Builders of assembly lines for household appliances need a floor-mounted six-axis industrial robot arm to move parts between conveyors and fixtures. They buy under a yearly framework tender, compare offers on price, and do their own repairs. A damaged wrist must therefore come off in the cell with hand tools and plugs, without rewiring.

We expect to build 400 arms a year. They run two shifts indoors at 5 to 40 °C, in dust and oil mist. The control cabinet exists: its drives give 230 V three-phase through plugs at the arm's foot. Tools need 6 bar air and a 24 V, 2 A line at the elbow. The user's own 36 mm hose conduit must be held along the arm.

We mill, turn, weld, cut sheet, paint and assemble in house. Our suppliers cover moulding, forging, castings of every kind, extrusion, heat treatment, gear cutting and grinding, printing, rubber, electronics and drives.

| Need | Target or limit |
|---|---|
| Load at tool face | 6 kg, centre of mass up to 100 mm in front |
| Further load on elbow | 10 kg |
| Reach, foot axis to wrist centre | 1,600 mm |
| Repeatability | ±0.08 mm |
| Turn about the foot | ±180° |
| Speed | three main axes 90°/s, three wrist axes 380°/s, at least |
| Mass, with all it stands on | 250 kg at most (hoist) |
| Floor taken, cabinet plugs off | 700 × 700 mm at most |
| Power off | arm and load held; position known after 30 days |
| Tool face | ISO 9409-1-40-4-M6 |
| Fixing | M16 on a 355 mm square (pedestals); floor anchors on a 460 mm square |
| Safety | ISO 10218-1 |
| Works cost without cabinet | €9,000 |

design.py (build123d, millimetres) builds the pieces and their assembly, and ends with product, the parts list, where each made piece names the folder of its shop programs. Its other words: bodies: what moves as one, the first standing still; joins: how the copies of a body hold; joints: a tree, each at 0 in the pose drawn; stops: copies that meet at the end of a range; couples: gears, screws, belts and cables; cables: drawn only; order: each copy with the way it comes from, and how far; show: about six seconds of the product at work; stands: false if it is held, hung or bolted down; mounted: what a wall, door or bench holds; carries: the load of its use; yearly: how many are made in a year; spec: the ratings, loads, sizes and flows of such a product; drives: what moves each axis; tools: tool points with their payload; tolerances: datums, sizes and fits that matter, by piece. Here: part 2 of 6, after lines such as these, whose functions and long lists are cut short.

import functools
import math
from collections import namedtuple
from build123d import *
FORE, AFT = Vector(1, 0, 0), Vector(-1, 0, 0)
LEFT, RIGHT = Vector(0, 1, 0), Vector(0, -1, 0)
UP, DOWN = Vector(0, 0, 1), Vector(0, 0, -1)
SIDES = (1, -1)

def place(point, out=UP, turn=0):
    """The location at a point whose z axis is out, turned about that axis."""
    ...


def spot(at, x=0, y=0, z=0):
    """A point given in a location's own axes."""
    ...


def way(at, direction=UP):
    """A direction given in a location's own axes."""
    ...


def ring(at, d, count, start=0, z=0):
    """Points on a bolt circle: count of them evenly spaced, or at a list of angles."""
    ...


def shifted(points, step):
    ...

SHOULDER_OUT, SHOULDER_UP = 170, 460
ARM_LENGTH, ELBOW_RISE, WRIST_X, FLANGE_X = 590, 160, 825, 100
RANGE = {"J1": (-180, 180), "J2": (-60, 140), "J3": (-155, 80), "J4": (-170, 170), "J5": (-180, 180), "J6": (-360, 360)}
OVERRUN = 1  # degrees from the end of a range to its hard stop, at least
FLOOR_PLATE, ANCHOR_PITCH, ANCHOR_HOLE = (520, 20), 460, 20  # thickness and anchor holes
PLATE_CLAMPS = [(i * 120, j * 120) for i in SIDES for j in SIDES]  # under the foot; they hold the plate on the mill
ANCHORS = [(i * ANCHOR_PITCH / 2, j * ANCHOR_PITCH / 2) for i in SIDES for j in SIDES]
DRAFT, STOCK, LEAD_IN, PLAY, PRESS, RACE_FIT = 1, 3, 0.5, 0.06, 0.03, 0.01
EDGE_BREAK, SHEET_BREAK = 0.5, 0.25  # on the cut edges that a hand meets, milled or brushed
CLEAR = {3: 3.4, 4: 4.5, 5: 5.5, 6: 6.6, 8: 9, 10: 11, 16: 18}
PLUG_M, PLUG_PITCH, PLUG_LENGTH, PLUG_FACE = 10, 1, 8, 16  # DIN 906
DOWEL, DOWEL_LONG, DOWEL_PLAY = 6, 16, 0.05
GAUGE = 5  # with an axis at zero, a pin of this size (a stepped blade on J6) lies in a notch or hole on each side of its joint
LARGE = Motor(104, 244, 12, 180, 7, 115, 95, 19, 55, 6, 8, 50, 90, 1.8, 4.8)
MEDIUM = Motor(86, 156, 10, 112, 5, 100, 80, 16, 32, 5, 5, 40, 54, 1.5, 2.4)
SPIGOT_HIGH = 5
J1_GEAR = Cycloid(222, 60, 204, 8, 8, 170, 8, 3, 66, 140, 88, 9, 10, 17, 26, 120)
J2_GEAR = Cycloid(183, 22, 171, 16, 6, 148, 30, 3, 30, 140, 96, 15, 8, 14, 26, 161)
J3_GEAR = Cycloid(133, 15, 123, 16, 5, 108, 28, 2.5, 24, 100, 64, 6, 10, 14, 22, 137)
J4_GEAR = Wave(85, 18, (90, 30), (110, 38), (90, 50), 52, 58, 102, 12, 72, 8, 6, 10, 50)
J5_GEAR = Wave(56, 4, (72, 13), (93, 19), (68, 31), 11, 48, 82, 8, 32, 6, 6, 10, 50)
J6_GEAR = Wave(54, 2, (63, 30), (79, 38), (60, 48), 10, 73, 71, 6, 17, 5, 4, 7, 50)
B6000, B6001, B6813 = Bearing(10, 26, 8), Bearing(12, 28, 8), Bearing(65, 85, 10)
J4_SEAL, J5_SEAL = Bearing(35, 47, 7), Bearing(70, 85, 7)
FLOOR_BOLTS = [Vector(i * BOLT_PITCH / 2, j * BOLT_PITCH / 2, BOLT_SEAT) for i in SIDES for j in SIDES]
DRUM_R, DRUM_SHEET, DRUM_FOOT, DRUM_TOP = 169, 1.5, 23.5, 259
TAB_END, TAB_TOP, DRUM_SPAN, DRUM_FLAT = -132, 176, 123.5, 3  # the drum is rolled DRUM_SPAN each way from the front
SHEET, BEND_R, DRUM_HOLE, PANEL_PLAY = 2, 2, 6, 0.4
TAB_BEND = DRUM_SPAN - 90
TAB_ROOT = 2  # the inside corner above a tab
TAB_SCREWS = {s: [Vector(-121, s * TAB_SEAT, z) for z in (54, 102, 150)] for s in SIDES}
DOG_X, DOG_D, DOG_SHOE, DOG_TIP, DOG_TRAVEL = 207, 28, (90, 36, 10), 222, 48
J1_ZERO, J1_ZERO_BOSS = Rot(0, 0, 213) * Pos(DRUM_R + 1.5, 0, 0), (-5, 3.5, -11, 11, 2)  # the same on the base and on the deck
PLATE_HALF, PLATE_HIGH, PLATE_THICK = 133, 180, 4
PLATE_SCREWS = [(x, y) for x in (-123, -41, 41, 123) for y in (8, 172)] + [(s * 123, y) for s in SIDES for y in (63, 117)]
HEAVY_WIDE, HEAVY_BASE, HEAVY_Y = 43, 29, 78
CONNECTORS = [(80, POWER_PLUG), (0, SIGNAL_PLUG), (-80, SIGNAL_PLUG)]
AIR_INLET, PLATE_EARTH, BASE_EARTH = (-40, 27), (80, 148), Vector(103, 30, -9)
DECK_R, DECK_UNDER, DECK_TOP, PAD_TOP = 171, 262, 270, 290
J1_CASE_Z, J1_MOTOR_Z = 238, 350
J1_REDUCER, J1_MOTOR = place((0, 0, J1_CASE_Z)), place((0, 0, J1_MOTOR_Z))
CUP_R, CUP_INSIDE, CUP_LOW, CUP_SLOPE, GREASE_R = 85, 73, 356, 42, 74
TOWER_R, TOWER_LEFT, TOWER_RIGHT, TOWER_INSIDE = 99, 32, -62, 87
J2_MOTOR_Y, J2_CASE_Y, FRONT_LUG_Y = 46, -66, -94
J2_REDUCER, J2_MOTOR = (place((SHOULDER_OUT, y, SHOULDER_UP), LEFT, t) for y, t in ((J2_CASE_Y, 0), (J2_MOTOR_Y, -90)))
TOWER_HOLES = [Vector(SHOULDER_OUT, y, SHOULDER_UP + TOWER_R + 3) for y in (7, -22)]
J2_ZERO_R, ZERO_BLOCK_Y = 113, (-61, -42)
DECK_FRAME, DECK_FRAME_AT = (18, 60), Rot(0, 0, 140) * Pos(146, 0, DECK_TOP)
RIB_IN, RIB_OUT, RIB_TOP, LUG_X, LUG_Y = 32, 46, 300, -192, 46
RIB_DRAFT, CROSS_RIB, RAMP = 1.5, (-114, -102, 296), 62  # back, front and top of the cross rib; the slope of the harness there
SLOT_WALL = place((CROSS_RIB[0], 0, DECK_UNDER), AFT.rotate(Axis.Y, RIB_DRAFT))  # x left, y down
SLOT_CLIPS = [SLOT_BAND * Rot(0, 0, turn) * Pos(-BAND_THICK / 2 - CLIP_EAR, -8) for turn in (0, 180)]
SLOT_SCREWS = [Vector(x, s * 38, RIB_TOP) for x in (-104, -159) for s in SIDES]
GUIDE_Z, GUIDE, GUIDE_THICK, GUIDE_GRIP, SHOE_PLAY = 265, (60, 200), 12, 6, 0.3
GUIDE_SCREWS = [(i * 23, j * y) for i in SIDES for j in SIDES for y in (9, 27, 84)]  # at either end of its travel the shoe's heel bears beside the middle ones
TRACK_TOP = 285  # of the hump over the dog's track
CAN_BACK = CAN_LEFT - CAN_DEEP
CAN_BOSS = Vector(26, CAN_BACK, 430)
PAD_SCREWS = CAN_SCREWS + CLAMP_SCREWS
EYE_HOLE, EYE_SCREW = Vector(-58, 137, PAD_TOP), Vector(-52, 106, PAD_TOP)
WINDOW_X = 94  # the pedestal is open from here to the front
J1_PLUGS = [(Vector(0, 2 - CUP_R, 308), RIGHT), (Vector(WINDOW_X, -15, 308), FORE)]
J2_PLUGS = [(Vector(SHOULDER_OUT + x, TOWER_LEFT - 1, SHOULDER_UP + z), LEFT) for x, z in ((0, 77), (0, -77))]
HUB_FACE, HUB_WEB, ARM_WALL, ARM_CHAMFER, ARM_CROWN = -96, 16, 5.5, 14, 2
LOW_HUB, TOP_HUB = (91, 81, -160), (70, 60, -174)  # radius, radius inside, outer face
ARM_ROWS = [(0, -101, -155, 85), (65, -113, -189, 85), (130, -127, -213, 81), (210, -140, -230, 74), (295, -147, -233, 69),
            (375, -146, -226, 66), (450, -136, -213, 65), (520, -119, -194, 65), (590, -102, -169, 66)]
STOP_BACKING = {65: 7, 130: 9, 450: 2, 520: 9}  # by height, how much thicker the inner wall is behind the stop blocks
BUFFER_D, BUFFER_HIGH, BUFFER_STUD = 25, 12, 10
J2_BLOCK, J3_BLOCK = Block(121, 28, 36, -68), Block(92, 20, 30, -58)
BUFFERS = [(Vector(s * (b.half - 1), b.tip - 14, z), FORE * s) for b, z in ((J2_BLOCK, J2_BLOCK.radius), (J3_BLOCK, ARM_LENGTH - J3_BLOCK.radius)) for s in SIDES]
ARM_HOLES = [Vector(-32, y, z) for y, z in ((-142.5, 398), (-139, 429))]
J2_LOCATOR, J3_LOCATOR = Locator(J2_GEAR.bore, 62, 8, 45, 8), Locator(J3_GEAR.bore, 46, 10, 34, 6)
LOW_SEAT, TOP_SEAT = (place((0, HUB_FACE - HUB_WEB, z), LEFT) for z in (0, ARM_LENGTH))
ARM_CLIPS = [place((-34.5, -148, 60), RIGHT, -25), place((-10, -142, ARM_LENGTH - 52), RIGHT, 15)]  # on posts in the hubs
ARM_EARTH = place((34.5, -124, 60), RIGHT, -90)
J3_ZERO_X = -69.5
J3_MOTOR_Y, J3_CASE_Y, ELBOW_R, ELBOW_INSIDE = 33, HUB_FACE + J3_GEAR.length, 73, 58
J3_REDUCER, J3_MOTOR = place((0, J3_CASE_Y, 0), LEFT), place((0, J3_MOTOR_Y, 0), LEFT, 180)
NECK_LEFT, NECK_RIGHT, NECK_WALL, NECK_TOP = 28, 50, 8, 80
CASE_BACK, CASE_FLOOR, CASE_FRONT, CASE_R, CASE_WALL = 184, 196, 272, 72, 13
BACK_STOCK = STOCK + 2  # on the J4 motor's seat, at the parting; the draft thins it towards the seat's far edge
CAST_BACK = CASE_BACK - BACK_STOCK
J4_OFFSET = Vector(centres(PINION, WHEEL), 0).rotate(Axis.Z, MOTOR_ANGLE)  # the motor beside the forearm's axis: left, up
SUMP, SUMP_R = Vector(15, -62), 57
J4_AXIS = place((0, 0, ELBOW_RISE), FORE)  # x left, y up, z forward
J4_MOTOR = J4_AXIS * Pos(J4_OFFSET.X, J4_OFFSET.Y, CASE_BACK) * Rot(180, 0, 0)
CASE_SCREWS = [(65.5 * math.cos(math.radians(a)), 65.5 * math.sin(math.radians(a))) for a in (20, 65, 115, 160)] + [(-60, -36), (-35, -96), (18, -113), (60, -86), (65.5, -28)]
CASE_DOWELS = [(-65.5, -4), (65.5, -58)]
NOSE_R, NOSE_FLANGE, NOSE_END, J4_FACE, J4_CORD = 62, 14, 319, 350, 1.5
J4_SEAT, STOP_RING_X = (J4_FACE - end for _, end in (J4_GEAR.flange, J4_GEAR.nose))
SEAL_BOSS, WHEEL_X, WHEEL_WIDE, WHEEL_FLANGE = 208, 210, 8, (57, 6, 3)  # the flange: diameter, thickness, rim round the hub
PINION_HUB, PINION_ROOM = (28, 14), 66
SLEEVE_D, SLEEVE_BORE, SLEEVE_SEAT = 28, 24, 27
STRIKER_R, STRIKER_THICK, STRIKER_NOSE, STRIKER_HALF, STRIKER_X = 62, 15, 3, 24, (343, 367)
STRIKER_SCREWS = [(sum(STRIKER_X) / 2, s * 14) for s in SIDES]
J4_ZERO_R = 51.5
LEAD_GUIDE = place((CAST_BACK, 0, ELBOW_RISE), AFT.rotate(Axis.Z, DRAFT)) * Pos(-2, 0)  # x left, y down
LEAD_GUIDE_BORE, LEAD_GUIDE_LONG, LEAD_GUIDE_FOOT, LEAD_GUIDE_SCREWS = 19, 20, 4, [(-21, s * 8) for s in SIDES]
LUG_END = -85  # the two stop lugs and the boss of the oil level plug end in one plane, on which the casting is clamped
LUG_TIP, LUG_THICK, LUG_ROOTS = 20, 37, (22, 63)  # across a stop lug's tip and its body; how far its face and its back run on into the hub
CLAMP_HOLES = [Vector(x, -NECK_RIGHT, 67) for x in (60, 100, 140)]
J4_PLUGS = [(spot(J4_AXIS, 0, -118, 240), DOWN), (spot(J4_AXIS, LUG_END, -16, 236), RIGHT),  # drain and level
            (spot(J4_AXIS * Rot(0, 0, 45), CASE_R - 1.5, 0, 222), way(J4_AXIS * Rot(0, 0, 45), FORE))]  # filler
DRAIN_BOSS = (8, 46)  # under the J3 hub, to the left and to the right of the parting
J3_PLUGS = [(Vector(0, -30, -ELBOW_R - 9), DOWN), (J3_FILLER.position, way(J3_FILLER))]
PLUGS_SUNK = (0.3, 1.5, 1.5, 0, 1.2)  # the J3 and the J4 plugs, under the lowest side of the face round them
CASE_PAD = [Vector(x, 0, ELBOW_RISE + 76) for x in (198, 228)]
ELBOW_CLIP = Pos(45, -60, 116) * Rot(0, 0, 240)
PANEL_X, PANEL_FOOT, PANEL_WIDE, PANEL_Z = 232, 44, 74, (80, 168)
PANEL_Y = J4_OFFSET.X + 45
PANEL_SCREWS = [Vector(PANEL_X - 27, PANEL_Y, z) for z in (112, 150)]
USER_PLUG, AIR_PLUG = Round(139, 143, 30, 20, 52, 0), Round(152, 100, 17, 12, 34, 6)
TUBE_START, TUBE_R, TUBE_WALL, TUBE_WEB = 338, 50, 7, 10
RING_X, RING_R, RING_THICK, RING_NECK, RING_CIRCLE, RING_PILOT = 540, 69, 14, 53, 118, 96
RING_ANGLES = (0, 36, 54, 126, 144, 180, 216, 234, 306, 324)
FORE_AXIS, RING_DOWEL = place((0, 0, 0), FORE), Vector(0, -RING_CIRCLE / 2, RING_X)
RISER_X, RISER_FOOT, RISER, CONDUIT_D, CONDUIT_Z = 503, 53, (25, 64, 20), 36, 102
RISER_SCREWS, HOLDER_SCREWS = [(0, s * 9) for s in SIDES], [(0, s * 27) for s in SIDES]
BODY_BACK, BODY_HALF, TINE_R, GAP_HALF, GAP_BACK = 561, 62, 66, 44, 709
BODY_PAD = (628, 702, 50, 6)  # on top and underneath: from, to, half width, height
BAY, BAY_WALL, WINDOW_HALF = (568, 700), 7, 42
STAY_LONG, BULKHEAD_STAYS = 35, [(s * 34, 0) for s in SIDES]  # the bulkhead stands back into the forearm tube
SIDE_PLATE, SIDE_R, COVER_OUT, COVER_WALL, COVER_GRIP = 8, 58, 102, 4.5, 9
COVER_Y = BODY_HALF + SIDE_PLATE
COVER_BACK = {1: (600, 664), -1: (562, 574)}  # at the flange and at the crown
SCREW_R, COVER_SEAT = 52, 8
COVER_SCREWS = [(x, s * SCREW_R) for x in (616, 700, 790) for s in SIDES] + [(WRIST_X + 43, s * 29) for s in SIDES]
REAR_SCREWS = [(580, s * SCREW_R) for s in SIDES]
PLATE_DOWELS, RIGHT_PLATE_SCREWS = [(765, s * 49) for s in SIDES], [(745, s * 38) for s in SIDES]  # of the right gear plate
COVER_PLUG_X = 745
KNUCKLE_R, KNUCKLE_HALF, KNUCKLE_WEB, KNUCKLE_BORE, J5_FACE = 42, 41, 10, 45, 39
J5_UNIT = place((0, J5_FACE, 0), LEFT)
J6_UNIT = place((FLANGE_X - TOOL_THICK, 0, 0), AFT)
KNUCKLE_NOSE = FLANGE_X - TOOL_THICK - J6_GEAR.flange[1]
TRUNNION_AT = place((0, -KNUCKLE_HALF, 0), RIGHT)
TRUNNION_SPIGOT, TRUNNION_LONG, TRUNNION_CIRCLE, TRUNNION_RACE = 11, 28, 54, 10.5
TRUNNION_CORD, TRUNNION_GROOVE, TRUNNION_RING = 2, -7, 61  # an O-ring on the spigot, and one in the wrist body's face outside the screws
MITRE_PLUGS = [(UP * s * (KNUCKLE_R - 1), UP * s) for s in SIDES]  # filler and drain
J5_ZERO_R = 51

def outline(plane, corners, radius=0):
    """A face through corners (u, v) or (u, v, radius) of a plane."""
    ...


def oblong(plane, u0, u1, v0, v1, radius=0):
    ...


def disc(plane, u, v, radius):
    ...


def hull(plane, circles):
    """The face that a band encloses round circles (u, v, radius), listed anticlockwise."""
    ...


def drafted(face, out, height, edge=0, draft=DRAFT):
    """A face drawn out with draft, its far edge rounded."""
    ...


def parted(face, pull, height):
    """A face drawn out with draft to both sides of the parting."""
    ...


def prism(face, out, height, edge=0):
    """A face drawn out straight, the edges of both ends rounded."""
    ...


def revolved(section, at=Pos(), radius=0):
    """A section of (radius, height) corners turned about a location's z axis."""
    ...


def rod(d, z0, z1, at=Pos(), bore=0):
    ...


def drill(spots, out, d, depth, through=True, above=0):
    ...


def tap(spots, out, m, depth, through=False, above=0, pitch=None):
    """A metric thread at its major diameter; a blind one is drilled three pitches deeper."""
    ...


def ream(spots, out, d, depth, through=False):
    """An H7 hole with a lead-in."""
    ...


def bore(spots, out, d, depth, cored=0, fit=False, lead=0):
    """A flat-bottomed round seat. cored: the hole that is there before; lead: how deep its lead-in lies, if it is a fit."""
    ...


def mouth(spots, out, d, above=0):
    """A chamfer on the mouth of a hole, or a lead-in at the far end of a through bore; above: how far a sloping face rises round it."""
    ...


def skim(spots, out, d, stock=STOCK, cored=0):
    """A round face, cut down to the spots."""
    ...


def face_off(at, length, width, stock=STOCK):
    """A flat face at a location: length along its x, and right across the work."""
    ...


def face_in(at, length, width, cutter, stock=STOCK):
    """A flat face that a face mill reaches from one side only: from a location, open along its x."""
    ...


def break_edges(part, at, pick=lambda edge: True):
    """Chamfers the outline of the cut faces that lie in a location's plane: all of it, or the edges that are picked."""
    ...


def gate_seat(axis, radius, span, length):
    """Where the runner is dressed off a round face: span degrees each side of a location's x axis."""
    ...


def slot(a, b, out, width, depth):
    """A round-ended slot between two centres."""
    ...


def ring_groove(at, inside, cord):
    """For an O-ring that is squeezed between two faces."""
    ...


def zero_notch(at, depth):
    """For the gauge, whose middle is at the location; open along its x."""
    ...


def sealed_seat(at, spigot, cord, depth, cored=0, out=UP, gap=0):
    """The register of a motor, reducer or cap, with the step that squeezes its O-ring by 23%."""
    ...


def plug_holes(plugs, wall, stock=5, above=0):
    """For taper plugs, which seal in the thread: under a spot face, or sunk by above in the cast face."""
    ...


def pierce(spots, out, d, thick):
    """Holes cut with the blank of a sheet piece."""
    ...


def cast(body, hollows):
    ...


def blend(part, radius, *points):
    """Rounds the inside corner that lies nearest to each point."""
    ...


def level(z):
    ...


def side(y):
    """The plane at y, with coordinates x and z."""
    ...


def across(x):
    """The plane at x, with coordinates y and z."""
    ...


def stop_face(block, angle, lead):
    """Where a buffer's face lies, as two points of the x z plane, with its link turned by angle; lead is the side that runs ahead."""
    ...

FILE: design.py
@functools.cache
def swivel_body():
    shoulder, low, high = (SHOULDER_OUT, SHOULDER_UP), RANGE["J2"][0] - OVERRUN, RANGE["J2"][1] + OVERRUN
    rear_stop, front_stop = ([(shoulder[0] + u, shoulder[1] + v) for u, v in stop_face(J2_BLOCK, a, s)] for a, s in ((low, -1), (high, 1)))
    tower_axis = place((SHOULDER_OUT, 0, SHOULDER_UP), LEFT)
    with BuildPart() as cup:
        add(revolved([(0, DECK_UNDER), (CUP_R + 12, DECK_UNDER), (CUP_R + 12, DECK_TOP - 1), (CUP_R + 0.5, DECK_TOP + 14, 14), (CUP_R - 4, 540), (0, 540)]))
        split(bisect_by=Plane(Pos(-CUP_R, 0, CUP_LOW) * Rot(0, -CUP_SLOPE, 0)), keep=Keep.BOTTOM)
        fillet(cup.faces().sort_by(Axis.Z)[-1].edges(), 3)
    with BuildPart() as pads:
        add(prism(oblong(level(DECK_TOP - 4), -120, 120, -200, 200), UP, 3.5))
        for s in SIDES:
            add(drafted(outline(level(DECK_TOP - 2), [(-72, s * 50), (-88, s * 180), (88, s * 180), (88, s * 50)]), UP, PAD_TOP - DECK_TOP + 2, 2, 2))
        blend(pads, 6, *((x, s * 115, DECK_TOP) for x in (-80, 88) for s in SIDES))
        add(revolved([(0, DECK_TOP - 4), (DECK_R - 4, DECK_TOP - 4), (DECK_R - 5, PAD_TOP + 6), (0, PAD_TOP + 6)]), mode=Mode.INTERSECT)
    with BuildPart() as swivel:
        add(revolved([(0, J1_CASE_Z - STOCK), (112, J1_CASE_Z - STOCK), (113, DECK_UNDER), (DECK_R, DECK_UNDER), (DECK_R - 0.3, DECK_TOP, 3), (0, DECK_TOP)]))
        add(drafted(oblong(level(DECK_UNDER), 100, DOG_X + 35, -GUIDE[1] / 2 - 5, GUIDE[1] / 2 + 5, 16), UP, 14, 3, 2))
        add(drafted(oblong(level(DECK_TOP), DOG_X - 33, DOG_X + 33, -GUIDE[1] / 2 - 3, GUIDE[1] / 2 + 3, 13), UP, TRACK_TOP - DECK_TOP, 4, 3))
        add(drafted(oblong(Plane(J1_ZERO * Pos(0, 0, DECK_UNDER)), *J1_ZERO_BOSS), UP, DECK_TOP - DECK_UNDER - 1))
        u, v = (size / 2 for size in DECK_FRAME)
        add(drafted(oblong(Plane(DECK_FRAME_AT).offset(-1), -u, u, -v, v, 4), UP, 2.5, 0, 15))
        add(drafted(oblong(Plane(DECK_FRAME_AT).offset(2), 2.5 - u, u - 2.5, 2.5 - v, v - 2.5, 2), DOWN, 1.8, 0, 15), mode=Mode.SUBTRACT)
        add(pads.part)
        add(cup.part)
        add(drafted(disc(side(CUP_INSIDE), CAN_BOSS.X, CAN_BOSS.Z, 9), LEFT, CAN_BACK + 2 - CUP_INSIDE, 0, 3))
        # the harness channel: two ribs that end in lugs
        for s in SIDES:
            rib = [(-70, s * RIB_IN, 0), (LUG_X - 13, s * RIB_IN, 3), (LUG_X - 13, s * (LUG_Y + 13), 11), (LUG_X + 14, s * (LUG_Y + 13), 8), (LUG_X + 32, s * RIB_OUT, 8), (-70, s * RIB_OUT, 0)]
            add(drafted(outline(level(DECK_UNDER), rib), UP, RIB_TOP - DECK_UNDER + 2, 0, RIB_DRAFT))
        add(drafted(oblong(level(DECK_UNDER), *CROSS_RIB[:2], -RIB_IN - 4, RIB_IN + 4), UP, CROSS_RIB[2] - DECK_UNDER, 2, RIB_DRAFT))
        # the shoulder: a drum on a waisted pedestal
        right, left = J2_CASE_Y - STOCK, J2_MOTOR_Y + STOCK
        add(revolved([(0, right), (TOWER_R - 5, right), (TOWER_R, TOWER_RIGHT, 5), (TOWER_R, TOWER_LEFT, 8), (0, TOWER_LEFT)], tower_axis))
        add(drafted(oblong(side(TOWER_LEFT - 2), SHOULDER_OUT - 60, SHOULDER_OUT + 60, SHOULDER_UP - 60, SHOULDER_UP + 60, 18), LEFT, left - TOWER_LEFT + 2, 0, 12))
        add(prism(outline(side(-57), [(66, 264, 0), (221, 264, 0), (205, 335, 90), (255, 420, 0), (170, 470, 0), (66, 440, 0)]), LEFT, 84, 6))
        add(prism(outline(side(-48), [(WINDOW_X, TRACK_TOP + 1), (250, TRACK_TOP + 1), (250, 372), (170, 352), (WINDOW_X, 384)], 8), LEFT, 66), mode=Mode.SUBTRACT)
        add(drafted(oblong(level(SHOULDER_UP + TOWER_R - 8), SHOULDER_OUT - 13, SHOULDER_OUT + 13, -40, 24, 5), UP, 11, 2, 4))
        add(drafted(oblong(level(SHOULDER_UP + TOWER_R - 8), SHOULDER_OUT - 14, SHOULDER_OUT + 14, *ZERO_BLOCK_Y, 3), UP, 30, 2, 2))
        # lugs that the lower arm's buffers meet
        add(prism(outline(side(-93), [*rear_stop, (20, 474, 4), (24, 436, 4), (62, 436, 4)]), LEFT, 34))
        add(prism(outline(side(FRONT_LUG_Y), [*front_stop, (218, 266, 0), (186, 266, 0), (190, 344, 4)], 3), LEFT, 41, 2))
        blend(swivel, 5, (SHOULDER_OUT, TOWER_LEFT, SHOULDER_UP + 60))
        blend(swivel, 3, (-113, 0, DECK_UNDER))
        opening = oblong(level(DECK_UNDER), -DECK_R - 9, CROSS_RIB[0], -RIB_IN, RIB_IN)
        add([drafted(opening, out, 12, 0, -RIB_DRAFT) for out in (UP, DOWN)], mode=Mode.SUBTRACT)
        floor = J1_MOTOR_Z + STOCK
        add(revolved([(0, floor), (CUP_INSIDE, floor, 3), (CUP_INSIDE + 3.5, 560), (0, 560)]), mode=Mode.SUBTRACT)
    return swivel.part


@functools.cache
def swivel_hollows():
    mouth, under = LARGE.spigot / 2 - STOCK, J1_MOTOR_Z - 18
    waist = revolved([(0, 200), (J1_GEAR.spigot / 2 - 4, 200), (J1_GEAR.spigot / 2 - STOCK, DECK_UNDER), (GREASE_R, DECK_TOP + 12, 10), (GREASE_R - 1, under, 6),
                      (mouth, under), (mouth - 1, J1_MOTOR_Z + 30), (0, J1_MOTOR_Z + 30)])
    seat = J2_GEAR.spigot / 2 - STOCK
    shoulder = revolved([(0, -92), (seat, -92), (seat, J2_CASE_Y + 22), (TOWER_INSIDE, J2_CASE_Y + 22, 6), (TOWER_INSIDE, TOWER_LEFT - 11, 6), (68, TOWER_LEFT - 11), (64, J2_MOTOR_Y - 17),
                         (mouth, J2_MOTOR_Y - 17), (mouth, 66), (0, 66)], place((SHOULDER_OUT, 0, SHOULDER_UP), LEFT))
    # bosses keep the motors' screw holes out of the grease
    return tuple(room.cut(*(rod(26, -24, -10, place(p, way(at))) for p in ring(at, LARGE.circle + 10, 4, 45))) for room, at in ((waist, J1_MOTOR), (shoulder, J2_MOTOR)))


def motor_seat(at, motor, grip, cored=0):
    sealed_seat(at, motor.spigot, motor.cord, 18 if cored else SPIGOT_HIGH + 1, cored)
    tap(ring(at, motor.circle, 4, 45), way(at), motor.screw, grip)


def reducer_seat(at, gear, grip, wall):
    skim([at.position], way(at, DOWN), gear.d + 14, cored=gear.spigot - 2 * STOCK - 2)
    sealed_seat(at, gear.spigot, gear.cord, wall, gear.spigot - 2 * STOCK - 2, DOWN)
    tap(ring(at, gear.circle, gear.count, 180 / gear.count), way(at, DOWN), gear.screw, grip)


def make_swivel():
    body, hollows = swivel_body(), swivel_hollows()
    with BuildPart() as part:
        cast(body, hollows)
        reducer_seat(J1_REDUCER, J1_GEAR, 22, J1_GEAR.depth + 1)
        gate_seat(place((0, 0, DECK_UNDER + 4), DOWN, 90), DECK_R - 0.5, 12, 14)
        face_off(place((DOG_X + 4, 0, GUIDE_Z), DOWN), GUIDE[0] + 10, GUIDE[1] + 14, GUIDE_Z - DECK_UNDER)
        break_edges(part, place((0, 0, GUIDE_Z), DOWN), lambda edge: edge.center().X > DOG_X - GUIDE[0] / 2)
        length, wide, high = DOG_SHOE
        slot(*((DOG_X, s * (DOG_TRAVEL + (length - wide) / 2 - SHOE_PLAY), GUIDE_Z) for s in SIDES), DOWN, wide + 2 * SHOE_PLAY, high + SHOE_PLAY)
        tap([(DOG_X + x, y, GUIDE_Z) for x, y in GUIDE_SCREWS], DOWN, 6, 12)
        zero_notch(J1_ZERO * place((0, 0, DECK_UNDER), DOWN), DECK_TOP - DECK_UNDER + 1)
        skim([J1_MOTOR.position], UP, 139, cored=LARGE.spigot - 8)
        motor_seat(J1_MOTOR, LARGE, 15, LARGE.spigot - 8)
        tap([at.position for at in SLOT_CLIPS], way(SLOT_WALL), 5, CROSS_RIB[1] - CROSS_RIB[0], through=True)
        face_off(place((-153, 0, RIB_TOP)), 126, 130)
        break_edges(part, Pos(0, 0, RIB_TOP), lambda edge: edge.center().X < CROSS_RIB[1])
        tap(SLOT_SCREWS, UP, 5, 10)
        lugs = [(LUG_X, s * LUG_Y, RIB_TOP) for s in SIDES]
        tap(lugs, UP, 8, 16)
        mouth(lugs, UP, 8)
        tap(PAD_SCREWS, UP, 5, 10)
        drill([(p.X, p.Y, DECK_UNDER) for p in PAD_SCREWS], DOWN, 4.2, PAD_TOP - DECK_UNDER)
        tap([EYE_HOLE], UP, 6, 12)
        tap([EYE_SCREW], UP, 10, 17)
        tap(TOWER_HOLES, UP, 6, 8, above=1)
        mouth([EYE_HOLE, *TOWER_HOLES], UP, 6)
        reducer_seat(J2_REDUCER, J2_GEAR, 14.6, 23)
        face_off(place(J2_MOTOR.position, LEFT), 126, 126, STOCK + 1)
        break_edges(part, J2_MOTOR)
        motor_seat(J2_MOTOR, LARGE, 15, LARGE.spigot - 8)
        ream([(SHOULDER_OUT, ZERO_BLOCK_Y[0] + 0.5, SHOULDER_UP + J2_ZERO_R)], RIGHT, GAUGE, ZERO_BLOCK_Y[1] - ZERO_BLOCK_Y[0], through=True)
        skim([CAN_BOSS], LEFT, 20, 2)
        tap([CAN_BOSS], LEFT, 4, 7.5)
        plug_holes(J1_PLUGS[:1] + J2_PLUGS, 11, 4)
        for p, out in J1_PLUGS[:1] + J2_PLUGS:
            mouth([p], out, PLUG_M)
        mouth([p + out for p, out in J2_PLUGS], LEFT, PLUG_FACE)
        plug_holes(J1_PLUGS[1:], 23, 0)
    return part.part


def arm_section(z, inner, outer, half, wall=0.0):
    """Crowned faces for draft, a broad chamfer along the inner edges."""
    inner, outer, half, cut = inner - wall, outer + wall, half - wall, ARM_CHAMFER - 0.6 * wall
    corners = [(half, outer + ARM_CROWN, 10 - wall), (half, inner - ARM_CROWN - cut, 5), (half - cut, inner - ARM_CROWN, 5)]
    return outline(level(z), [(0, outer, 80), *corners, (0, inner, 80), *((-x, y, r) for x, y, r in reversed(corners))])


@functools.cache
def lower_arm_body():
    with BuildPart() as arm:
        loft([arm_section(*row) for row in ARM_ROWS])
        for z, (r, _, outer) in ((0, LOW_HUB), (ARM_LENGTH, TOP_HUB)):
            draft = parted(oblong(across(0), outer - 2, HUB_FACE + STOCK + 1, z - r - 5, z + r + 5), FORE, r + 1)
            add(revolved([(0, outer - 3), (r, outer, 6), (r, HUB_FACE + 5), (0, HUB_FACE + 5)], place((0, 0, z), LEFT)) & draft)
        for block, z in ((J2_BLOCK, J2_BLOCK.radius), (J3_BLOCK, ARM_LENGTH - J3_BLOCK.radius)):
            face = oblong(across(0), -136, block.tip + 2 * (block is J3_BLOCK), z - block.tall / 2, z + block.tall / 2, 4)
            add([drafted(face, FORE * s, block.half - 1, 2, 1.5) for s in SIDES])
        blend(arm, 3, (J2_BLOCK.half, -126, J2_BLOCK.radius), (J3_BLOCK.half, -126, ARM_LENGTH - J3_BLOCK.radius))
        # a web ties each block to its hub
        for block, z0, z1 in ((J2_BLOCK, LOW_HUB[0] - 9, J2_BLOCK.radius), (J3_BLOCK, ARM_LENGTH - J3_BLOCK.radius, ARM_LENGTH - TOP_HUB[0] + 9)):
            add([drafted(oblong(across(0), -128, HUB_FACE - 2, z0, z1, 4), FORE * s, block.half + 3, 2, 1.5) for s in SIDES])
    return arm.part


@functools.cache
def lower_arm_hollows():
    with BuildPart() as room:
        first, last = ARM_ROWS[1], ARM_ROWS[-2]
        rows = [(first[0] - 25, first[1] - 1, first[2] + 17, first[3] - 4), *ARM_ROWS[1:-1], (last[0] + 40, last[1] + 4, last[2] + 15, last[3] - 10)]
        loft([arm_section(z, inner - STOP_BACKING.get(z, 0), outer, half, ARM_WALL) for z, inner, outer, half in rows])
        for z, (_, r, _) in ((0, LOW_HUB), (ARM_LENGTH, TOP_HUB)):
            floor = HUB_FACE - HUB_WEB - 2
            add(revolved([(0, -240), (r + 2, -234), (r, floor, 5), (0, floor)], place((0, 0, z), LEFT)))
        for at in (*ARM_CLIPS, ARM_EARTH):
            foot = at.position.Y - floor - 3
            add(revolved([(0, foot), (9.5, foot), (8.5, 0), (0, 0)], at), mode=Mode.SUBTRACT)
    return (room.part.solid(),)


def make_lower_arm():
    body, hollows = lower_arm_body(), lower_arm_hollows()
    with BuildPart() as part:
        cast(body, hollows)
        skim([(0, J3_BLOCK.tip, ARM_LENGTH - J3_BLOCK.radius)], LEFT, 52, 5)
        for seat, hub, gear, locator in ((LOW_SEAT, LOW_HUB, J2_GEAR, J2_LOCATOR), (TOP_SEAT, TOP_HUB, J3_GEAR, J3_LOCATOR)):
            face = spot(seat, z=HUB_WEB)
            skim([face], LEFT, 2 * hub[0] + 4, STOCK + 2)
            bore([face], LEFT, locator.bore, HUB_WEB + 3, fit=True)
            drill(ring(seat, gear.out_circle, gear.out_count, z=HUB_WEB), LEFT, CLEAR[gear.out_screw], HUB_WEB + 3)
            tap(ring(seat, locator.circle, 3, 30, HUB_WEB), LEFT, locator.screw, HUB_WEB + 2, through=True)
            skim([seat.position], RIGHT, gear.out_circle + 20, cored=locator.bore)
            mouth([seat.position], RIGHT, locator.bore)
        break_edges(part, place((0, HUB_FACE, 0), LEFT))
        for at, m in (*((clip, 5) for clip in ARM_CLIPS), (ARM_EARTH, 4)):
            tap([at.position], RIGHT, m, 8)
        drill([(0, J2_BLOCK.tip, J2_ZERO_R)], LEFT, GAUGE, 8, through=False)
        zero_notch(place((J3_ZERO_X, HUB_FACE, ARM_LENGTH), LEFT, 180), 10)
        tap(ARM_HOLES, LEFT, 6, 10, through=True, above=4)
        for p, out in BUFFERS:
            tap([p], out, 6, BUFFER_STUD + 2)
    return part.part


def case_outline(x, grow=0.0, up=ELBOW_RISE):
    """The J4 gear case with its sump."""
    circles = [(0, 0, CASE_R), (-1, SUMP.Y - 1, SUMP_R), (SUMP.X, SUMP.Y, SUMP_R)]
    return hull(across(x), [(y, z + up, r + grow) for y, z, r in circles])


def neck_outline(y, tall, inset=0):
    top = [(CASE_BACK + 8 - 2 * inset, (140 if tall else NECK_TOP) - inset - 4 * bool(inset and tall), 8)]
    if inset:
        return outline(side(y), [(76, -30), (CASE_BACK - 8, 19), *top, (76, 88 if tall else NECK_TOP - inset)], 8)
    return outline(side(y), [(-28, 20), (36, -60), (CASE_FRONT - 26, 44, 4), (CASE_BACK + 8, 60, 0), *top, (-28, NECK_TOP)], 12)


def stop_lugs():
    """The corners of the elbow's two lugs, in its x z plane; they stand back to back on the hub."""
    for angle, lead in ((RANGE["J3"][1] + OVERRUN, -1), (RANGE["J3"][0] - OVERRUN, 1)):
        a, b = (Vector(*p) for p in stop_face(J3_BLOCK, 180 - angle, lead))
        out = (b - a).normalized()
        back = out.rotate(Axis.Z, -90 * lead)
        heel = a + back * LUG_THICK
        yield [a - out * LUG_ROOTS[0], b, b + back * LUG_TIP, heel, heel - out * LUG_ROOTS[1]]


@functools.cache
def elbow_body():
    right, left, half = J3_CASE_Y - STOCK, J3_MOTOR_Y + STOCK, MEDIUM.frame / 2 + 4
    motor_z = ELBOW_RISE + J4_OFFSET.Y
    with BuildPart() as case:
        add(prism(case_outline(CAST_BACK), FORE, CASE_FRONT + STOCK + 1 - CAST_BACK))
        add(drafted(oblong(side(0), CAST_BACK, PANEL_X + 4, motor_z - half - 1, motor_z + half + 1), LEFT, PANEL_Y, 5))
        add([drafted(oblong(side(0), CASE_BACK + 5, 242, ELBOW_RISE + 50, ELBOW_RISE + 76.5), LEFT * s, 30, 2) for s in SIDES])
        ends = oblong(side(0), CAST_BACK, CASE_FRONT + STOCK + 1, 0, 260)
        add(parted(ends, LEFT, 105), mode=Mode.INTERSECT)
    with BuildPart() as elbow:
        add(revolved([(0, right), (ELBOW_R - 2, right), (ELBOW_R, 0), (ELBOW_R - 0.2, 6, 8), (54, 22), (0, 22)], place((0, 0, 0), LEFT)))
        add(drafted(oblong(side(0), -half - 1, half + 1, -half - 1, half + 1, 10), LEFT, left))
        add(drafted(neck_outline(0, False), LEFT, NECK_LEFT, 7))
        add(drafted(neck_outline(0, True), RIGHT, NECK_RIGHT, 7))
        add(case.part)
        blend(elbow, 3, *((209, 70, motor_z + s * half) for s in SIDES))
        blend(elbow, 4, (half, NECK_LEFT, 0))
        # the post of the harness clip, bosses of the grease drain and the oil level, and the lugs that the lower arm's buffers meet
        post = ELBOW_CLIP.position
        add(drafted(oblong(side(0), post.X - 8, post.X + 8, post.Z - 22, post.Z + 3, 3), RIGHT, 71))
        add([drafted(hull(side(0), [(0, -ELBOW_R + 2, 13), (0, -50, 16)]), LEFT * s, reach, 4) for s, reach in zip(SIDES, DRAIN_BOSS)])
        level_plug = J4_PLUGS[1][0]
        add(drafted(disc(side(-CASE_R + 12), level_plug.X, level_plug.Z, 12), RIGHT, 14 - CASE_R - LUG_END, 0, 3))
        reducer_room = revolved([(0, LUG_END - 5), (ELBOW_R + 6, LUG_END - 5), (ELBOW_R + 5, J3_CASE_Y + 1), (0, J3_CASE_Y + 1)], place((0, 0, 0), LEFT))
        for corners in stop_lugs():
            add(drafted(outline(side(0), [(c.X, c.Y) for c in corners], 3), RIGHT, 2 - LUG_END) - reducer_room)
    return elbow.part


@functools.cache
def elbow_hollows():
    seat, mouth = J3_GEAR.spigot / 2 - STOCK, MEDIUM.spigot / 2 - STOCK
    hub = revolved([(0, -105), (seat - 1, -105), (seat, J3_CASE_Y + 17), (ELBOW_INSIDE, J3_CASE_Y + 17, 4), (ELBOW_INSIDE, -2, 6), (mouth, 16), (mouth - 1, 64), (0, 64)], place((0, 0, 0), LEFT))
    with BuildPart() as gear_room:
        circles = [(0, 0, CASE_R - CASE_WALL), (SUMP.X, SUMP.Y, SUMP_R - CASE_WALL)]
        add(prism(hull(across(CASE_FLOOR), [(y, z + ELBOW_RISE, r) for y, z, r in circles]), FORE, CASE_FRONT + 20 - CASE_FLOOR, 4))
        add(rod(PINION_ROOM - 2 * STOCK, CASE_FLOOR + 1, WHEEL_X + WHEEL_WIDE, J4_AXIS * Pos(J4_OFFSET)))
        # bosses for the seal, and for the motor screw that would open into the sump
        add(revolved([(0, CASE_FLOOR - 1), (30, CASE_FLOOR - 1), (29, SEAL_BOSS + 2), (0, SEAL_BOSS + 2)], J4_AXIS), mode=Mode.SUBTRACT)
        add(rod(18, -19, -10, place(ring(J4_MOTOR, MEDIUM.circle, [135])[0], AFT)), mode=Mode.SUBTRACT)
    with BuildPart() as neck:
        add(prism(neck_outline(-NECK_WALL, True, NECK_WALL), RIGHT, NECK_RIGHT - 2 * NECK_WALL, 4))
        add(prism(neck_outline(NECK_LEFT - NECK_WALL, False, NECK_WALL), RIGHT, 40, 4))
        add(revolved([(0, -80), (21, -80), (22, 0), (20, 55), (0, 55)], place((124, 0, 42), LEFT)))
    return hub, gear_room.part.solid(), neck.part.solid()

def make_elbow_housing():
    body, hollows = elbow_body(), elbow_hollows()
    with BuildPart() as part:
        cast(body, hollows)
        reducer_seat(J3_REDUCER, J3_GEAR, 11.5, 18)
        break_edges(part, place(J3_REDUCER.position, RIGHT))
        face_off(place(J3_MOTOR.position, LEFT), 104, 104, STOCK + 1)
        break_edges(part, J3_MOTOR)
        motor_seat(J3_MOTOR, MEDIUM, 11.5, MEDIUM.spigot - 8)
        tap(PANEL_SCREWS, LEFT, 5, 9)
        face_off(J4_AXIS * Pos(5, -24, CASE_FRONT), 164, 200, STOCK + 2)
        break_edges(part, J4_AXIS * Pos(0, 0, CASE_FRONT))
        tap([spot(J4_AXIS, *p, CASE_FRONT) for p in CASE_SCREWS], FORE, 5, 14)
        ream([spot(J4_AXIS, *p, CASE_FRONT) for p in CASE_DOWELS], FORE, DOWEL, 10)
        skim([spot(J4_AXIS, z=SEAL_BOSS)], FORE, 62)
        bore([spot(J4_AXIS, z=SEAL_BOSS)], FORE, J4_SEAL.outside, J4_SEAL.width, fit=True)
        bore([spot(J4_AXIS, z=SEAL_BOSS - J4_SEAL.width)], FORE, SLEEVE_D + 0.5, SEAL_BOSS - J4_SEAL.width - CAST_BACK + 1)
        face_in(place(J4_MOTOR.position + RIGHT * 50, AFT), 100, 98, 50, BACK_STOCK)
        break_edges(part, J4_MOTOR, lambda edge: edge.center().Y > CASE_R + 3)
        motor_seat(J4_MOTOR, MEDIUM, 11.5)
        bore([spot(J4_MOTOR, z=-SPIGOT_HIGH - 1)], AFT, PINION_ROOM, WHEEL_X + WHEEL_WIDE + 2 - CASE_BACK - SPIGOT_HIGH)
        tap([spot(LEAD_GUIDE, *p) for p in LEAD_GUIDE_SCREWS], way(LEAD_GUIDE), 4, 8)
        tap(CASE_PAD, UP, 6, 9, above=1.5)
        mouth(shifted(CASE_PAD, UP * 0.3), UP, 6, 1)
        skim([ELBOW_CLIP.position], UP, 30)
        tap([ELBOW_CLIP.position], UP, 5, 8)
        plug_holes(J3_PLUGS[:1], 26, 0, 4)
        plug_holes(J4_PLUGS[:1], 15, 0, 4)
        plug_holes(J4_PLUGS[2:], 12, 0, 2)
        plug_holes(J3_PLUGS[1:], 15, 0, 2.5)
        skim([J4_PLUGS[1][0]], RIGHT, 24)
        plug_holes(J4_PLUGS[1:2], 30, 0)
        for (p, out), sunk in zip(J3_PLUGS + J4_PLUGS, PLUGS_SUNK):
            mouth([p + out * sunk], out, PLUG_M, 4)
        skim([(c.X, LUG_END, c.Y) for c in (sum(corners, Vector()) / len(corners) for corners in stop_lugs())], RIGHT, 80)
        break_edges(part, place((0, LUG_END, 0), RIGHT), lambda edge: math.hypot(edge.center().X, edge.center().Z) > J3_BLOCK.radius - 6)
        drill(CLAMP_HOLES, RIGHT, CLEAR[6], NECK_LEFT + NECK_RIGHT)
        mouth(CLAMP_HOLES, RIGHT, CLEAR[6])
        mouth(shifted(CLAMP_HOLES, LEFT * (NECK_LEFT + NECK_RIGHT)), LEFT, CLEAR[6])
        zero_notch(place((J3_ZERO_X, J3_CASE_Y, 0), RIGHT, 180), 10)
    return part.part


@functools.cache
def bearing_housing_body():
    with BuildPart() as nose:
        add(drafted(case_outline(CASE_FRONT - STOCK, up=0), FORE, NOSE_FLANGE + STOCK, 3))
        start = CASE_FRONT + NOSE_FLANGE - 1
        add(revolved([(0, start), (NOSE_R - 1.5, start), (NOSE_R - 2.5, NOSE_END + STOCK), (0, NOSE_END + STOCK)], FORE_AXIS))
    return nose.part


@functools.cache
def bearing_housing_hollows():
    r, step = J4_GEAR.cover[0] / 2 - STOCK, J4_SEAT - 18
    return (revolved([(0, CASE_FRONT - 20), (r + 7, CASE_FRONT - 20), (r + 8, CASE_FRONT - STOCK), (r + 7, step - 8), (r, step), (r - 1, NOSE_END + 15), (0, NOSE_END + 15)], FORE_AXIS),)


def make_j4_bearing_housing():
    body, hollows = bearing_housing_body(), bearing_housing_hollows()
    with BuildPart() as part:
        cast(body, hollows)
        face_off(place((CASE_FRONT, 5, -24), AFT), 164, 200, STOCK + 1)
        break_edges(part, place((CASE_FRONT, 0, 0), AFT))
        ream([(CASE_FRONT, *p) for p in CASE_DOWELS], AFT, DOWEL + DOWEL_PLAY, 9)
        drill([(CASE_FRONT, *p) for p in CASE_SCREWS], AFT, CLEAR[5], NOSE_FLANGE)
        cored = J4_GEAR.cover[0] - 10
        skim([(NOSE_END, 0, 0)], FORE, 2 * NOSE_R + 4, cored=cored)
        break_edges(part, place((NOSE_END, 0, 0), FORE))
        bore([(NOSE_END, 0, 0)], FORE, J4_GEAR.flange[0] + 1, NOSE_END - J4_SEAT, cored)
        sealed_seat(FORE_AXIS * Pos(0, 0, J4_SEAT), J4_GEAR.cover[0], J4_CORD, 19, cored)
        tap(ring(FORE_AXIS, J4_GEAR.circle, J4_GEAR.count, 180 / J4_GEAR.count, J4_SEAT), FORE, 4, 11.5)
        skim([(CASE_FRONT + NOSE_FLANGE - 1, *p) for p in CASE_SCREWS], FORE, 9.5, 2, cored=CLEAR[5])
    return part.part


@functools.cache
def forearm_body():
    """Along z, from the J3 axis."""
    back, ring_back = TUBE_START - STOCK, RING_X - RING_THICK
    with BuildPart() as tube:
        add(revolved([(0, back - 2), (TUBE_R + 2, back - 2), (TUBE_R + 2, J4_FACE + 22, 30), (TUBE_R - 1, J4_FACE + 60, 60), (TUBE_R - 1, ring_back - 3, 4),
                      (RING_R + 2, ring_back - 1.5), (RING_R + 2, RING_X + 9), (0, RING_X + 9)]))
        add(parted(oblong(across(0), -80, 80, back - 1, RING_X + 2 * STOCK + 1), FORE, 80), mode=Mode.INTERSECT)
        pad = oblong(across(0), 30, RISER_FOOT + 2, RISER_X - 15, RISER_X + 15, 3)
        add([drafted(pad, FORE * s, 18, 2, 2) for s in SIDES])
        boss = oblong(across(0), -STRIKER_R - 2, -38, STRIKER_X[0] - 1, STRIKER_X[1] + 1, 2)
        add([drafted(boss, FORE * s, STRIKER_HALF, 0, 1) for s in SIDES])
    return tube.part


@functools.cache
def forearm_hollows():
    r, web = TUBE_R - TUBE_WALL, J4_FACE + TUBE_WEB + 2
    return (revolved([(0, TUBE_START - 32), (r - STOCK, TUBE_START - 31), (r - STOCK, J4_FACE - 2), (20, J4_FACE - 2), (20, web), (r + 1, web, 1.5), (r + 1, web + 20), (r, web + 50),
                      (r, RING_X + 36), (0, RING_X + 37)]),)


def make_forearm_tube():
    body, hollows = forearm_body(), forearm_hollows()
    back, web = RING_X - RING_THICK, J4_FACE + TUBE_WEB
    with BuildPart() as part:
        cast(body, hollows)
        face_off(place((0, 0, TUBE_START), DOWN), 110, 110, STOCK + 2)
        break_edges(part, place((0, 0, TUBE_START), DOWN))
        bore([(0, 0, TUBE_START)], DOWN, J4_GEAR.output, J4_FACE - TUBE_START, 38, fit=True)
        zero_notch(place((-J4_ZERO_R, 0, TUBE_START), DOWN, 180), 12)
        drill(ring(Pos(0, 0, J4_FACE), J4_GEAR.out_circle, J4_GEAR.out_count), DOWN, CLEAR[6], TUBE_WEB + 3)
        # turned: the ring, its spigot, and the seats of the screw heads
        spigot = (RING_PILOT - PLAY) / 2
        add(revolved([(RING_NECK, back - 4), (RING_R + 5, back - 4), (RING_R + 5, RING_X + 10), (0, RING_X + 10), (0, RING_X + STOCK), (spigot - LEAD_IN, RING_X + STOCK), (spigot, RING_X + STOCK - LEAD_IN),
                      (spigot, RING_X), (RING_R - 1, RING_X), (RING_R, RING_X - 1), (RING_R, back + EDGE_BREAK), (RING_R - EDGE_BREAK, back), (RING_NECK, back)]), mode=Mode.SUBTRACT)
        add(rod(J4_GEAR.out_circle + 12, web, web + STOCK), mode=Mode.SUBTRACT)
        drill(ring(Pos(0, 0, RING_X), RING_CIRCLE, RING_ANGLES), UP, CLEAR[6], RING_THICK)
        ream([RING_DOWEL], UP, DOWEL + DOWEL_PLAY, 8)
        face_off(place((0, RISER_FOOT, RISER_X), LEFT, 90), 40, 44)
        tap([(y, RISER_FOOT, RISER_X) for _, y in RISER_SCREWS], LEFT, 5, 11, through=True)
        face_off(place((0, -STRIKER_R, sum(STRIKER_X) / 2), RIGHT, 90), 40, 2 * STRIKER_HALF + 4)
        break_edges(part, place((0, -STRIKER_R, 0), RIGHT))
        tap([(y, -STRIKER_R, x) for x, y in STRIKER_SCREWS], RIGHT, 8, 17)
    return part.part


@functools.cache
def wrist_housing_body():
    half, tip = BODY_HALF + 3.5, WRIST_X + TINE_R
    with BuildSketch(Plane.XZ) as profile:
        with BuildLine():
            Polyline((WRIST_X, -TINE_R), (592, -TINE_R), (BODY_BACK - 8, -52), (BODY_BACK - 8, 52), (592, TINE_R), (WRIST_X, TINE_R))
            ThreePointArc((WRIST_X, TINE_R), (tip, 0), (WRIST_X, -TINE_R))
        make_face()
        fillet(profile.vertices().filter_by_position(Axis.X, 590, 594), 40)
        fillet(profile.vertices().filter_by_position(Axis.X, 0, BODY_BACK), 12)
    plan = outline(level(0), [(RING_X, -half), (tip + 9, -half), (tip + 9, -GAP_HALF), (GAP_BACK, -GAP_HALF, 12), (GAP_BACK, GAP_HALF, 12), (tip + 9, GAP_HALF), (tip + 9, half), (RING_X, half)])
    with BuildPart() as housing:
        add(prism(profile.sketch.face().moved(Pos(0, -half - 1.5, 0)), LEFT, 2 * half + 3, 8))
        add(parted(plan, UP, TINE_R + 2), mode=Mode.INTERSECT)
        start, end, wide, high = BODY_PAD
        add([drafted(oblong(level(s * (TINE_R - 1)), start, end, -wide, wide, 12), UP * s, high + 1, 0, 40) for s in SIDES])
        draft = parted(oblong(level(0), RING_X - STOCK - 0.5, BODY_BACK + 9, -80, 80), UP, 80)
        add(revolved([(0, RING_X - 5), (RING_R, RING_X - 5), (RING_R, BODY_BACK - 1, 3), (0, BODY_BACK + 2)], FORE_AXIS) & draft)
    return housing.part


@functools.cache
def wrist_housing_hollows():
    high, half = TINE_R - BAY_WALL, BODY_HALF - 8
    with BuildPart() as bay:
        add(prism(outline(side(half), [(BAY[0], -46), (598, -high), (BAY[1], -high), (BAY[1], high), (598, high), (BAY[0], 46)], 10), RIGHT, 2 * half, 6))
        add(prism(oblong(side(half + 20), BAY[0] + 1, BAY[1] - 1, -WINDOW_HALF, WINDOW_HALF, 6), RIGHT, 2 * half + 40))
        add(revolved([(0, RING_X - 36), (42.5, RING_X - 35), (42.5, BAY[0] + 8), (0, BAY[0] + 8)], FORE_AXIS))
        add([prism(hull(across(RING_X + 2), [(y, z, 6), (1.4 * y, z, 9)]), FORE, 18) for y, z in BULKHEAD_STAYS], mode=Mode.SUBTRACT)
    return (bay.part.solid(),)


def make_wrist_housing():
    body, hollows = wrist_housing_body(), wrist_housing_hollows()
    with BuildPart() as part:
        cast(body, hollows)
        for s in SIDES:
            reach = WRIST_X + TINE_R + 4
            face_off(place(((BODY_BACK + reach) / 2, s * BODY_HALF, 0), LEFT * s), reach - BODY_BACK, 2 * TINE_R + 4, 8)
            break_edges(part, place((0, s * BODY_HALF, 0), LEFT * s), lambda edge: edge.center().X > RING_X + 45)
            tap([(x, s * BODY_HALF, z) for x, z in cover_screws(s) + plate_screws(s)], LEFT * s, 4, 10)
        seat = J5_FACE + J5_GEAR.nose[1]
        bore([(WRIST_X, BODY_HALF, 0)], LEFT, J5_GEAR.flange[0] + 1, BODY_HALF - seat)
        bore([(WRIST_X, seat, 0)], LEFT, J5_GEAR.nose[0], seat - GAP_HALF + 1, fit=True)
        tap(ring(Pos(WRIST_X, 0, 0) * J5_UNIT, J5_GEAR.circle, J5_GEAR.count, 180 / J5_GEAR.count, J5_GEAR.nose[1]), LEFT, 4, seat - GAP_HALF, through=True)
        bore([(WRIST_X, -BODY_HALF, 0)], RIGHT, B6813.outside, BODY_HALF - GAP_HALF + 1, fit=True)
        ream([(x, -BODY_HALF, z) for x, z in PLATE_DOWELS], RIGHT, DOWEL, 10)
        ream([(WRIST_X, -BODY_HALF, J5_ZERO_R)], RIGHT, GAUGE, BODY_HALF - GAP_HALF, through=True)
        skim([(RING_X, 0, 0)], AFT, 2 * RING_R + 4, STOCK + 2, cored=82)
        break_edges(part, place((RING_X, 0, 0), AFT))
        bore([(RING_X, 0, 0)], AFT, RING_PILOT, STOCK + 1, 52, fit=True)
        tap([(RING_X + STOCK + 1, *p) for p in BULKHEAD_STAYS], AFT, 4, 9.5)
        ream([spot(FORE_AXIS, *RING_DOWEL)], AFT, DOWEL, 10)
        tap(ring(FORE_AXIS, RING_CIRCLE, RING_ANGLES, z=RING_X), AFT, 6, 13)
    return part.part


@functools.cache
def wrist_body_body():
    half, nose = KNUCKLE_HALF + 2, KNUCKLE_NOSE + 2
    with BuildPart() as body:
        add(revolved([(0, -half - 2), (KNUCKLE_R, -half - 2, 6), (KNUCKLE_R, half + 2, 6), (0, half + 2)], place((0, 0, 0), LEFT)))
        add(rod(J6_GEAR.flange[0] + 1, 0, nose + 2, FORE_AXIS))
        add(parted(oblong(level(0), -60, nose + 1, -half - 1, half + 1), UP, 50), mode=Mode.INTERSECT)
        add(drafted(oblong(level(KNUCKLE_R - 12), -8, 8, -half - 0.3, 11 - half, 2), UP, J5_ZERO_R + 19 - KNUCKLE_R, 1))  # the ear for the gauge
    return body.part


@functools.cache
def wrist_body_hollows():
    r, floor = KNUCKLE_BORE / 2 - 2, J5_FACE - KNUCKLE_WEB - 2
    with BuildPart() as room:
        add(revolved([(0, -68), (r, -67), (r, -30), (r + 10, -24, 4), (r + 10, floor, 4), (0, floor)], place((0, 0, 0), LEFT)))
        add(revolved([(0, 0), (22, 0), (22, 32), (J6_GEAR.cover[0] / 2 - 2, 37), (J6_GEAR.cover[0] / 2 - 2, 72), (0, 73)], FORE_AXIS))
    return (room.part.solid(),)


def make_wrist_body():
    body, hollows = wrist_body_body(), wrist_body_hollows()
    with BuildPart() as part:
        cast(body, hollows)
        for s in SIDES:
            face_off(place((0, s * KNUCKLE_HALF, 0), LEFT * s), 90, 120, STOCK + 1)
        bore([(0, KNUCKLE_HALF, 0)], LEFT, J5_GEAR.output, KNUCKLE_HALF - J5_FACE, fit=True)
        drill(ring(J5_UNIT, J5_GEAR.out_circle, J5_GEAR.out_count), LEFT, CLEAR[6], KNUCKLE_WEB + 2)
        bore([TRUNNION_AT.position], RIGHT, KNUCKLE_BORE, 16, KNUCKLE_BORE - 6, fit=True)
        skim([(0, J5_FACE - KNUCKLE_WEB, 0)], RIGHT, KNUCKLE_BORE - 1)
        tap(ring(TRUNNION_AT, TRUNNION_CIRCLE, 6, 30), RIGHT, 4, 9.2)
        ring_groove(TRUNNION_AT, TRUNNION_RING, TRUNNION_CORD)
        face_off(place((KNUCKLE_NOSE, 0, 0), FORE), 86, 86, STOCK + 1)
        break_edges(part, place((KNUCKLE_NOSE, 0, 0), FORE))
        bore([(KNUCKLE_NOSE, 0, 0)], FORE, J6_GEAR.cover[0], J6_GEAR.cover[1] - J6_GEAR.flange[1] + 1, J6_GEAR.cover[0] - 6, fit=True)
        tap(ring(J6_UNIT, J6_GEAR.circle, J6_GEAR.count, 180 / J6_GEAR.count, J6_GEAR.flange[1]), FORE, 4, 9.2)
        ream([(0, -KNUCKLE_HALF, J5_ZERO_R)], RIGHT, GAUGE, 9, through=True)
        zero_notch(place((KNUCKLE_NOSE, J6_GEAR.flange[0] / 2, 0), FORE), 8)
        plug_holes(MITRE_PLUGS, 11, 0, 2)
    return part.part


def side_outline(plane, back, r, corner=12):
    """The outline of the wrist's plates and covers: square behind, round about the J5 axis."""
    return hull(plane, [(back + corner, corner - r, corner), (WRIST_X, 0, r), (back + corner, r - corner, corner)])


@functools.cache
def cover_body(s):
    """Lying on its flange, with z outward."""
    foot, crown = COVER_BACK[s]
    with BuildPart() as hump:
        top = COVER_OUT - COVER_Y
        loft([side_outline(level(5), foot + 3, SIDE_R - 2.5), side_outline(level(top - 3), crown - 5, SIDE_R - 6), side_outline(level(top), crown + 3, SIDE_R - 10, 10)], ruled=True)
    with BuildPart() as cover:
        add(drafted(side_outline(level(-2), foot, SIDE_R), UP, 8, 1.5))
        add(hump.part)
        with Locations(*((*p, COVER_GRIP + 2) for p in cover_screws(s))):  # the scallops for the screws' heads
            Cone(COVER_SEAT / 2, COVER_SEAT / 2 + 0.6, top - COVER_GRIP, align=(Align.CENTER, Align.CENTER, Align.MIN), mode=Mode.SUBTRACT)
    return cover.part


@functools.cache
def cover_hollows(s):
    foot, crown = COVER_BACK[s]
    with BuildPart() as room:
        top = COVER_OUT - COVER_Y - COVER_WALL
        loft([side_outline(level(-18), foot + 11, SIDE_R - 13.5, 10), side_outline(level(-2), foot + 10, SIDE_R - 12.5, 10), side_outline(level(top - 2), crown + 2, SIDE_R - 13.5, 10), side_outline(level(top), crown + 6, SIDE_R - 15.5, 8)], ruled=True)
    return (room.part.solid(),)


def cover_screws(s):
    return COVER_SCREWS + (REAR_SCREWS if s < 0 else [])


def plate_screws(s):
    """The screws that hold a gear plate while its cover is off."""
    return REAR_SCREWS if s > 0 else RIGHT_PLATE_SCREWS


def side_cover(s):
    body, hollows = cover_body(s), cover_hollows(s)
    foot, end = COVER_BACK[s][0], WRIST_X + SIDE_R
    with BuildPart() as part:
        cast(body, hollows)
        face_off(place(((foot + end) / 2, 0, 0), DOWN), end - foot + 4, 2 * SIDE_R + 4)
        break_edges(part, place((0, 0, 0), DOWN))
        drill([(*p, 0) for p in cover_screws(s)], DOWN, CLEAR[4], COVER_OUT - COVER_Y)
        skim([(*p, COVER_GRIP) for p in cover_screws(s)], UP, COVER_SEAT, COVER_OUT - COVER_Y - COVER_GRIP, cored=CLEAR[4])
        plug_holes([(Vector(COVER_PLUG_X, s * (SIDE_R - 6), 16), LEFT * s)], 8, 6)
    return part.part


def make_left_cover():
    return side_cover(1)


def make_right_cover():
    return side_cover(-1)


# ================================================================ sheet pieces
def floor_plate_blank():
    with BuildSketch() as blank:
        RectangleRounded(FLOOR_PLATE[0], FLOOR_PLATE[0], 10)
        with Locations(*ANCHORS):
            Circle(ANCHOR_HOLE / 2, mode=Mode.SUBTRACT)
    return blank.sketch


def make_floor_plate():
    blank, thick = floor_plate_blank(), FLOOR_PLATE[1]
    with BuildPart() as part:
        extrude(blank, thick)
        break_edges(part, Pos(0, 0, thick))
        mouth([(*p, thick) for p in ANCHORS], UP, ANCHOR_HOLE)
        drill([(*p, thick) for p in PLATE_CLAMPS], UP, CLEAR[6], thick)
        tap([(p.X, p.Y, thick) for p in FLOOR_BOLTS], UP, 16, thick, through=True)
    return part.part


def make_drum_cover():
    """Rolled round the cable well, with a tab on each side of the junction box. For service it is sprung open and drawn off forward."""
    def half(r, bend_r):
        roll = Vector(r, 0).rotate(Axis.Z, DRUM_SPAN)
        flat = Vector(r, DRUM_FLAT).rotate(Axis.Z, DRUM_SPAN)
        centre = flat + Vector(bend_r, 0).rotate(Axis.Z, DRUM_SPAN)
        return roll, flat, centre + Vector(0, -bend_r).rotate(Axis.Z, TAB_BEND / 2), centre + Vector(0, -bend_r), Vector(TAB_END, centre.Y - bend_r)

    def along_rim(edge):
        middle = edge @ 0.5
        return abs(edge.length - DRUM_SHEET) > 0.01 and min(middle.Z - DRUM_FOOT, TAB_TOP - middle.Z, middle.X - TAB_END) < 0.01

    inside, outside = half(DRUM_R, BEND_R + DRUM_SHEET), half(DRUM_R + DRUM_SHEET, BEND_R)
    with BuildPart() as part:
        with BuildSketch(level(DRUM_FOOT)):
            with BuildLine():
                for roll, flat, middle, tab, end in (inside, outside):
                    CenterArc((0, 0), roll.length, 0, DRUM_SPAN)
                    Line(roll, flat)
                    ThreePointArc(flat, middle, tab)
                    Line(tab, end)
                Line(inside[-1], outside[-1])
                mirror(about=Plane.XZ)
            make_face()
        extrude(amount=DRUM_TOP - DRUM_FOOT)
        for s in SIDES:
            with Locations(Rot(0, 0, s * DRUM_SPAN) * Pos(DRUM_R, s * 30, TAB_TOP)):
                Box(70, 60, DRUM_TOP, align=(Align.CENTER, Align.CENTER, Align.MIN), mode=Mode.SUBTRACT)
        fillet([part.edges().sort_by_distance(Vector(DRUM_R + DRUM_SHEET / 2, 0, TAB_TOP).rotate(Axis.Z, s * DRUM_SPAN))[0] for s in SIDES], TAB_ROOT)
        chamfer(part.edges().filter_by(along_rim).sort_by(Axis.Z), SHEET_BREAK)
        for s in SIDES:
            pierce(shifted(TAB_SCREWS[s], LEFT * s * DRUM_SHEET), LEFT * s, DRUM_HOLE, DRUM_SHEET)
    return part.part


def heavy_screws(x, plug):
    return [(x + i * 16, HEAVY_Y + j * (plug.length / 2 + 5)) for i in SIDES for j in SIDES]


def back_plate_blank():
    with BuildSketch() as blank:
        with Locations((0, PLATE_HIGH / 2)):
            RectangleRounded(2 * PLATE_HALF, PLATE_HIGH, 4)
        with Locations(*PLATE_SCREWS):
            Circle(CLEAR[4] / 2, mode=Mode.SUBTRACT)
        for x, plug in CONNECTORS:
            with Locations((x, HEAVY_Y)):
                RectangleRounded(35, plug.length - 11, 3, mode=Mode.SUBTRACT)
        with Locations(AIR_INLET):
            Circle((AIR_PLUG.thread + PANEL_PLAY) / 2, mode=Mode.SUBTRACT)
    return blank.sketch


def make_back_plate():
    blank = back_plate_blank()
    with BuildPart() as part:
        extrude(blank, PLATE_THICK)
        tap([(*p, PLATE_THICK) for p in (PLATE_EARTH, *(p for c in CONNECTORS for p in heavy_screws(*c)))], UP, 4, PLATE_THICK, through=True)
    return part.part


def dog_guide_blank():
    with BuildSketch() as blank:
        RectangleRounded(*GUIDE, 5)
        SlotCenterToCenter(2 * DOG_TRAVEL + 2, DOG_D + 1, rotation=90, mode=Mode.SUBTRACT)
    return blank.sketch


def make_dog_guide():
    blank, screws = dog_guide_blank(), [(*p, 0) for p in GUIDE_SCREWS]
    with BuildPart() as part:
        extrude(blank, GUIDE_THICK)
        drill(screws, DOWN, CLEAR[6], GUIDE_THICK)
        bore(screws, DOWN, 10.5, GUIDE_THICK - GUIDE_GRIP, CLEAR[6])
    return part.part


def slot_cover_plan(back):
    """The fork that lies on the ribs, as far back as back."""
    half = [(-166, RIB_IN - 1, 8), (-96, RIB_IN - 1, 3), (-96, RIB_OUT - 1, 3), (-168, RIB_OUT - 1, 3), (-180, RIB_IN - 1, 3), (back, RIB_IN - 1, 0)]
    return half + [(x, -y, r) for x, y, r in reversed(half)]
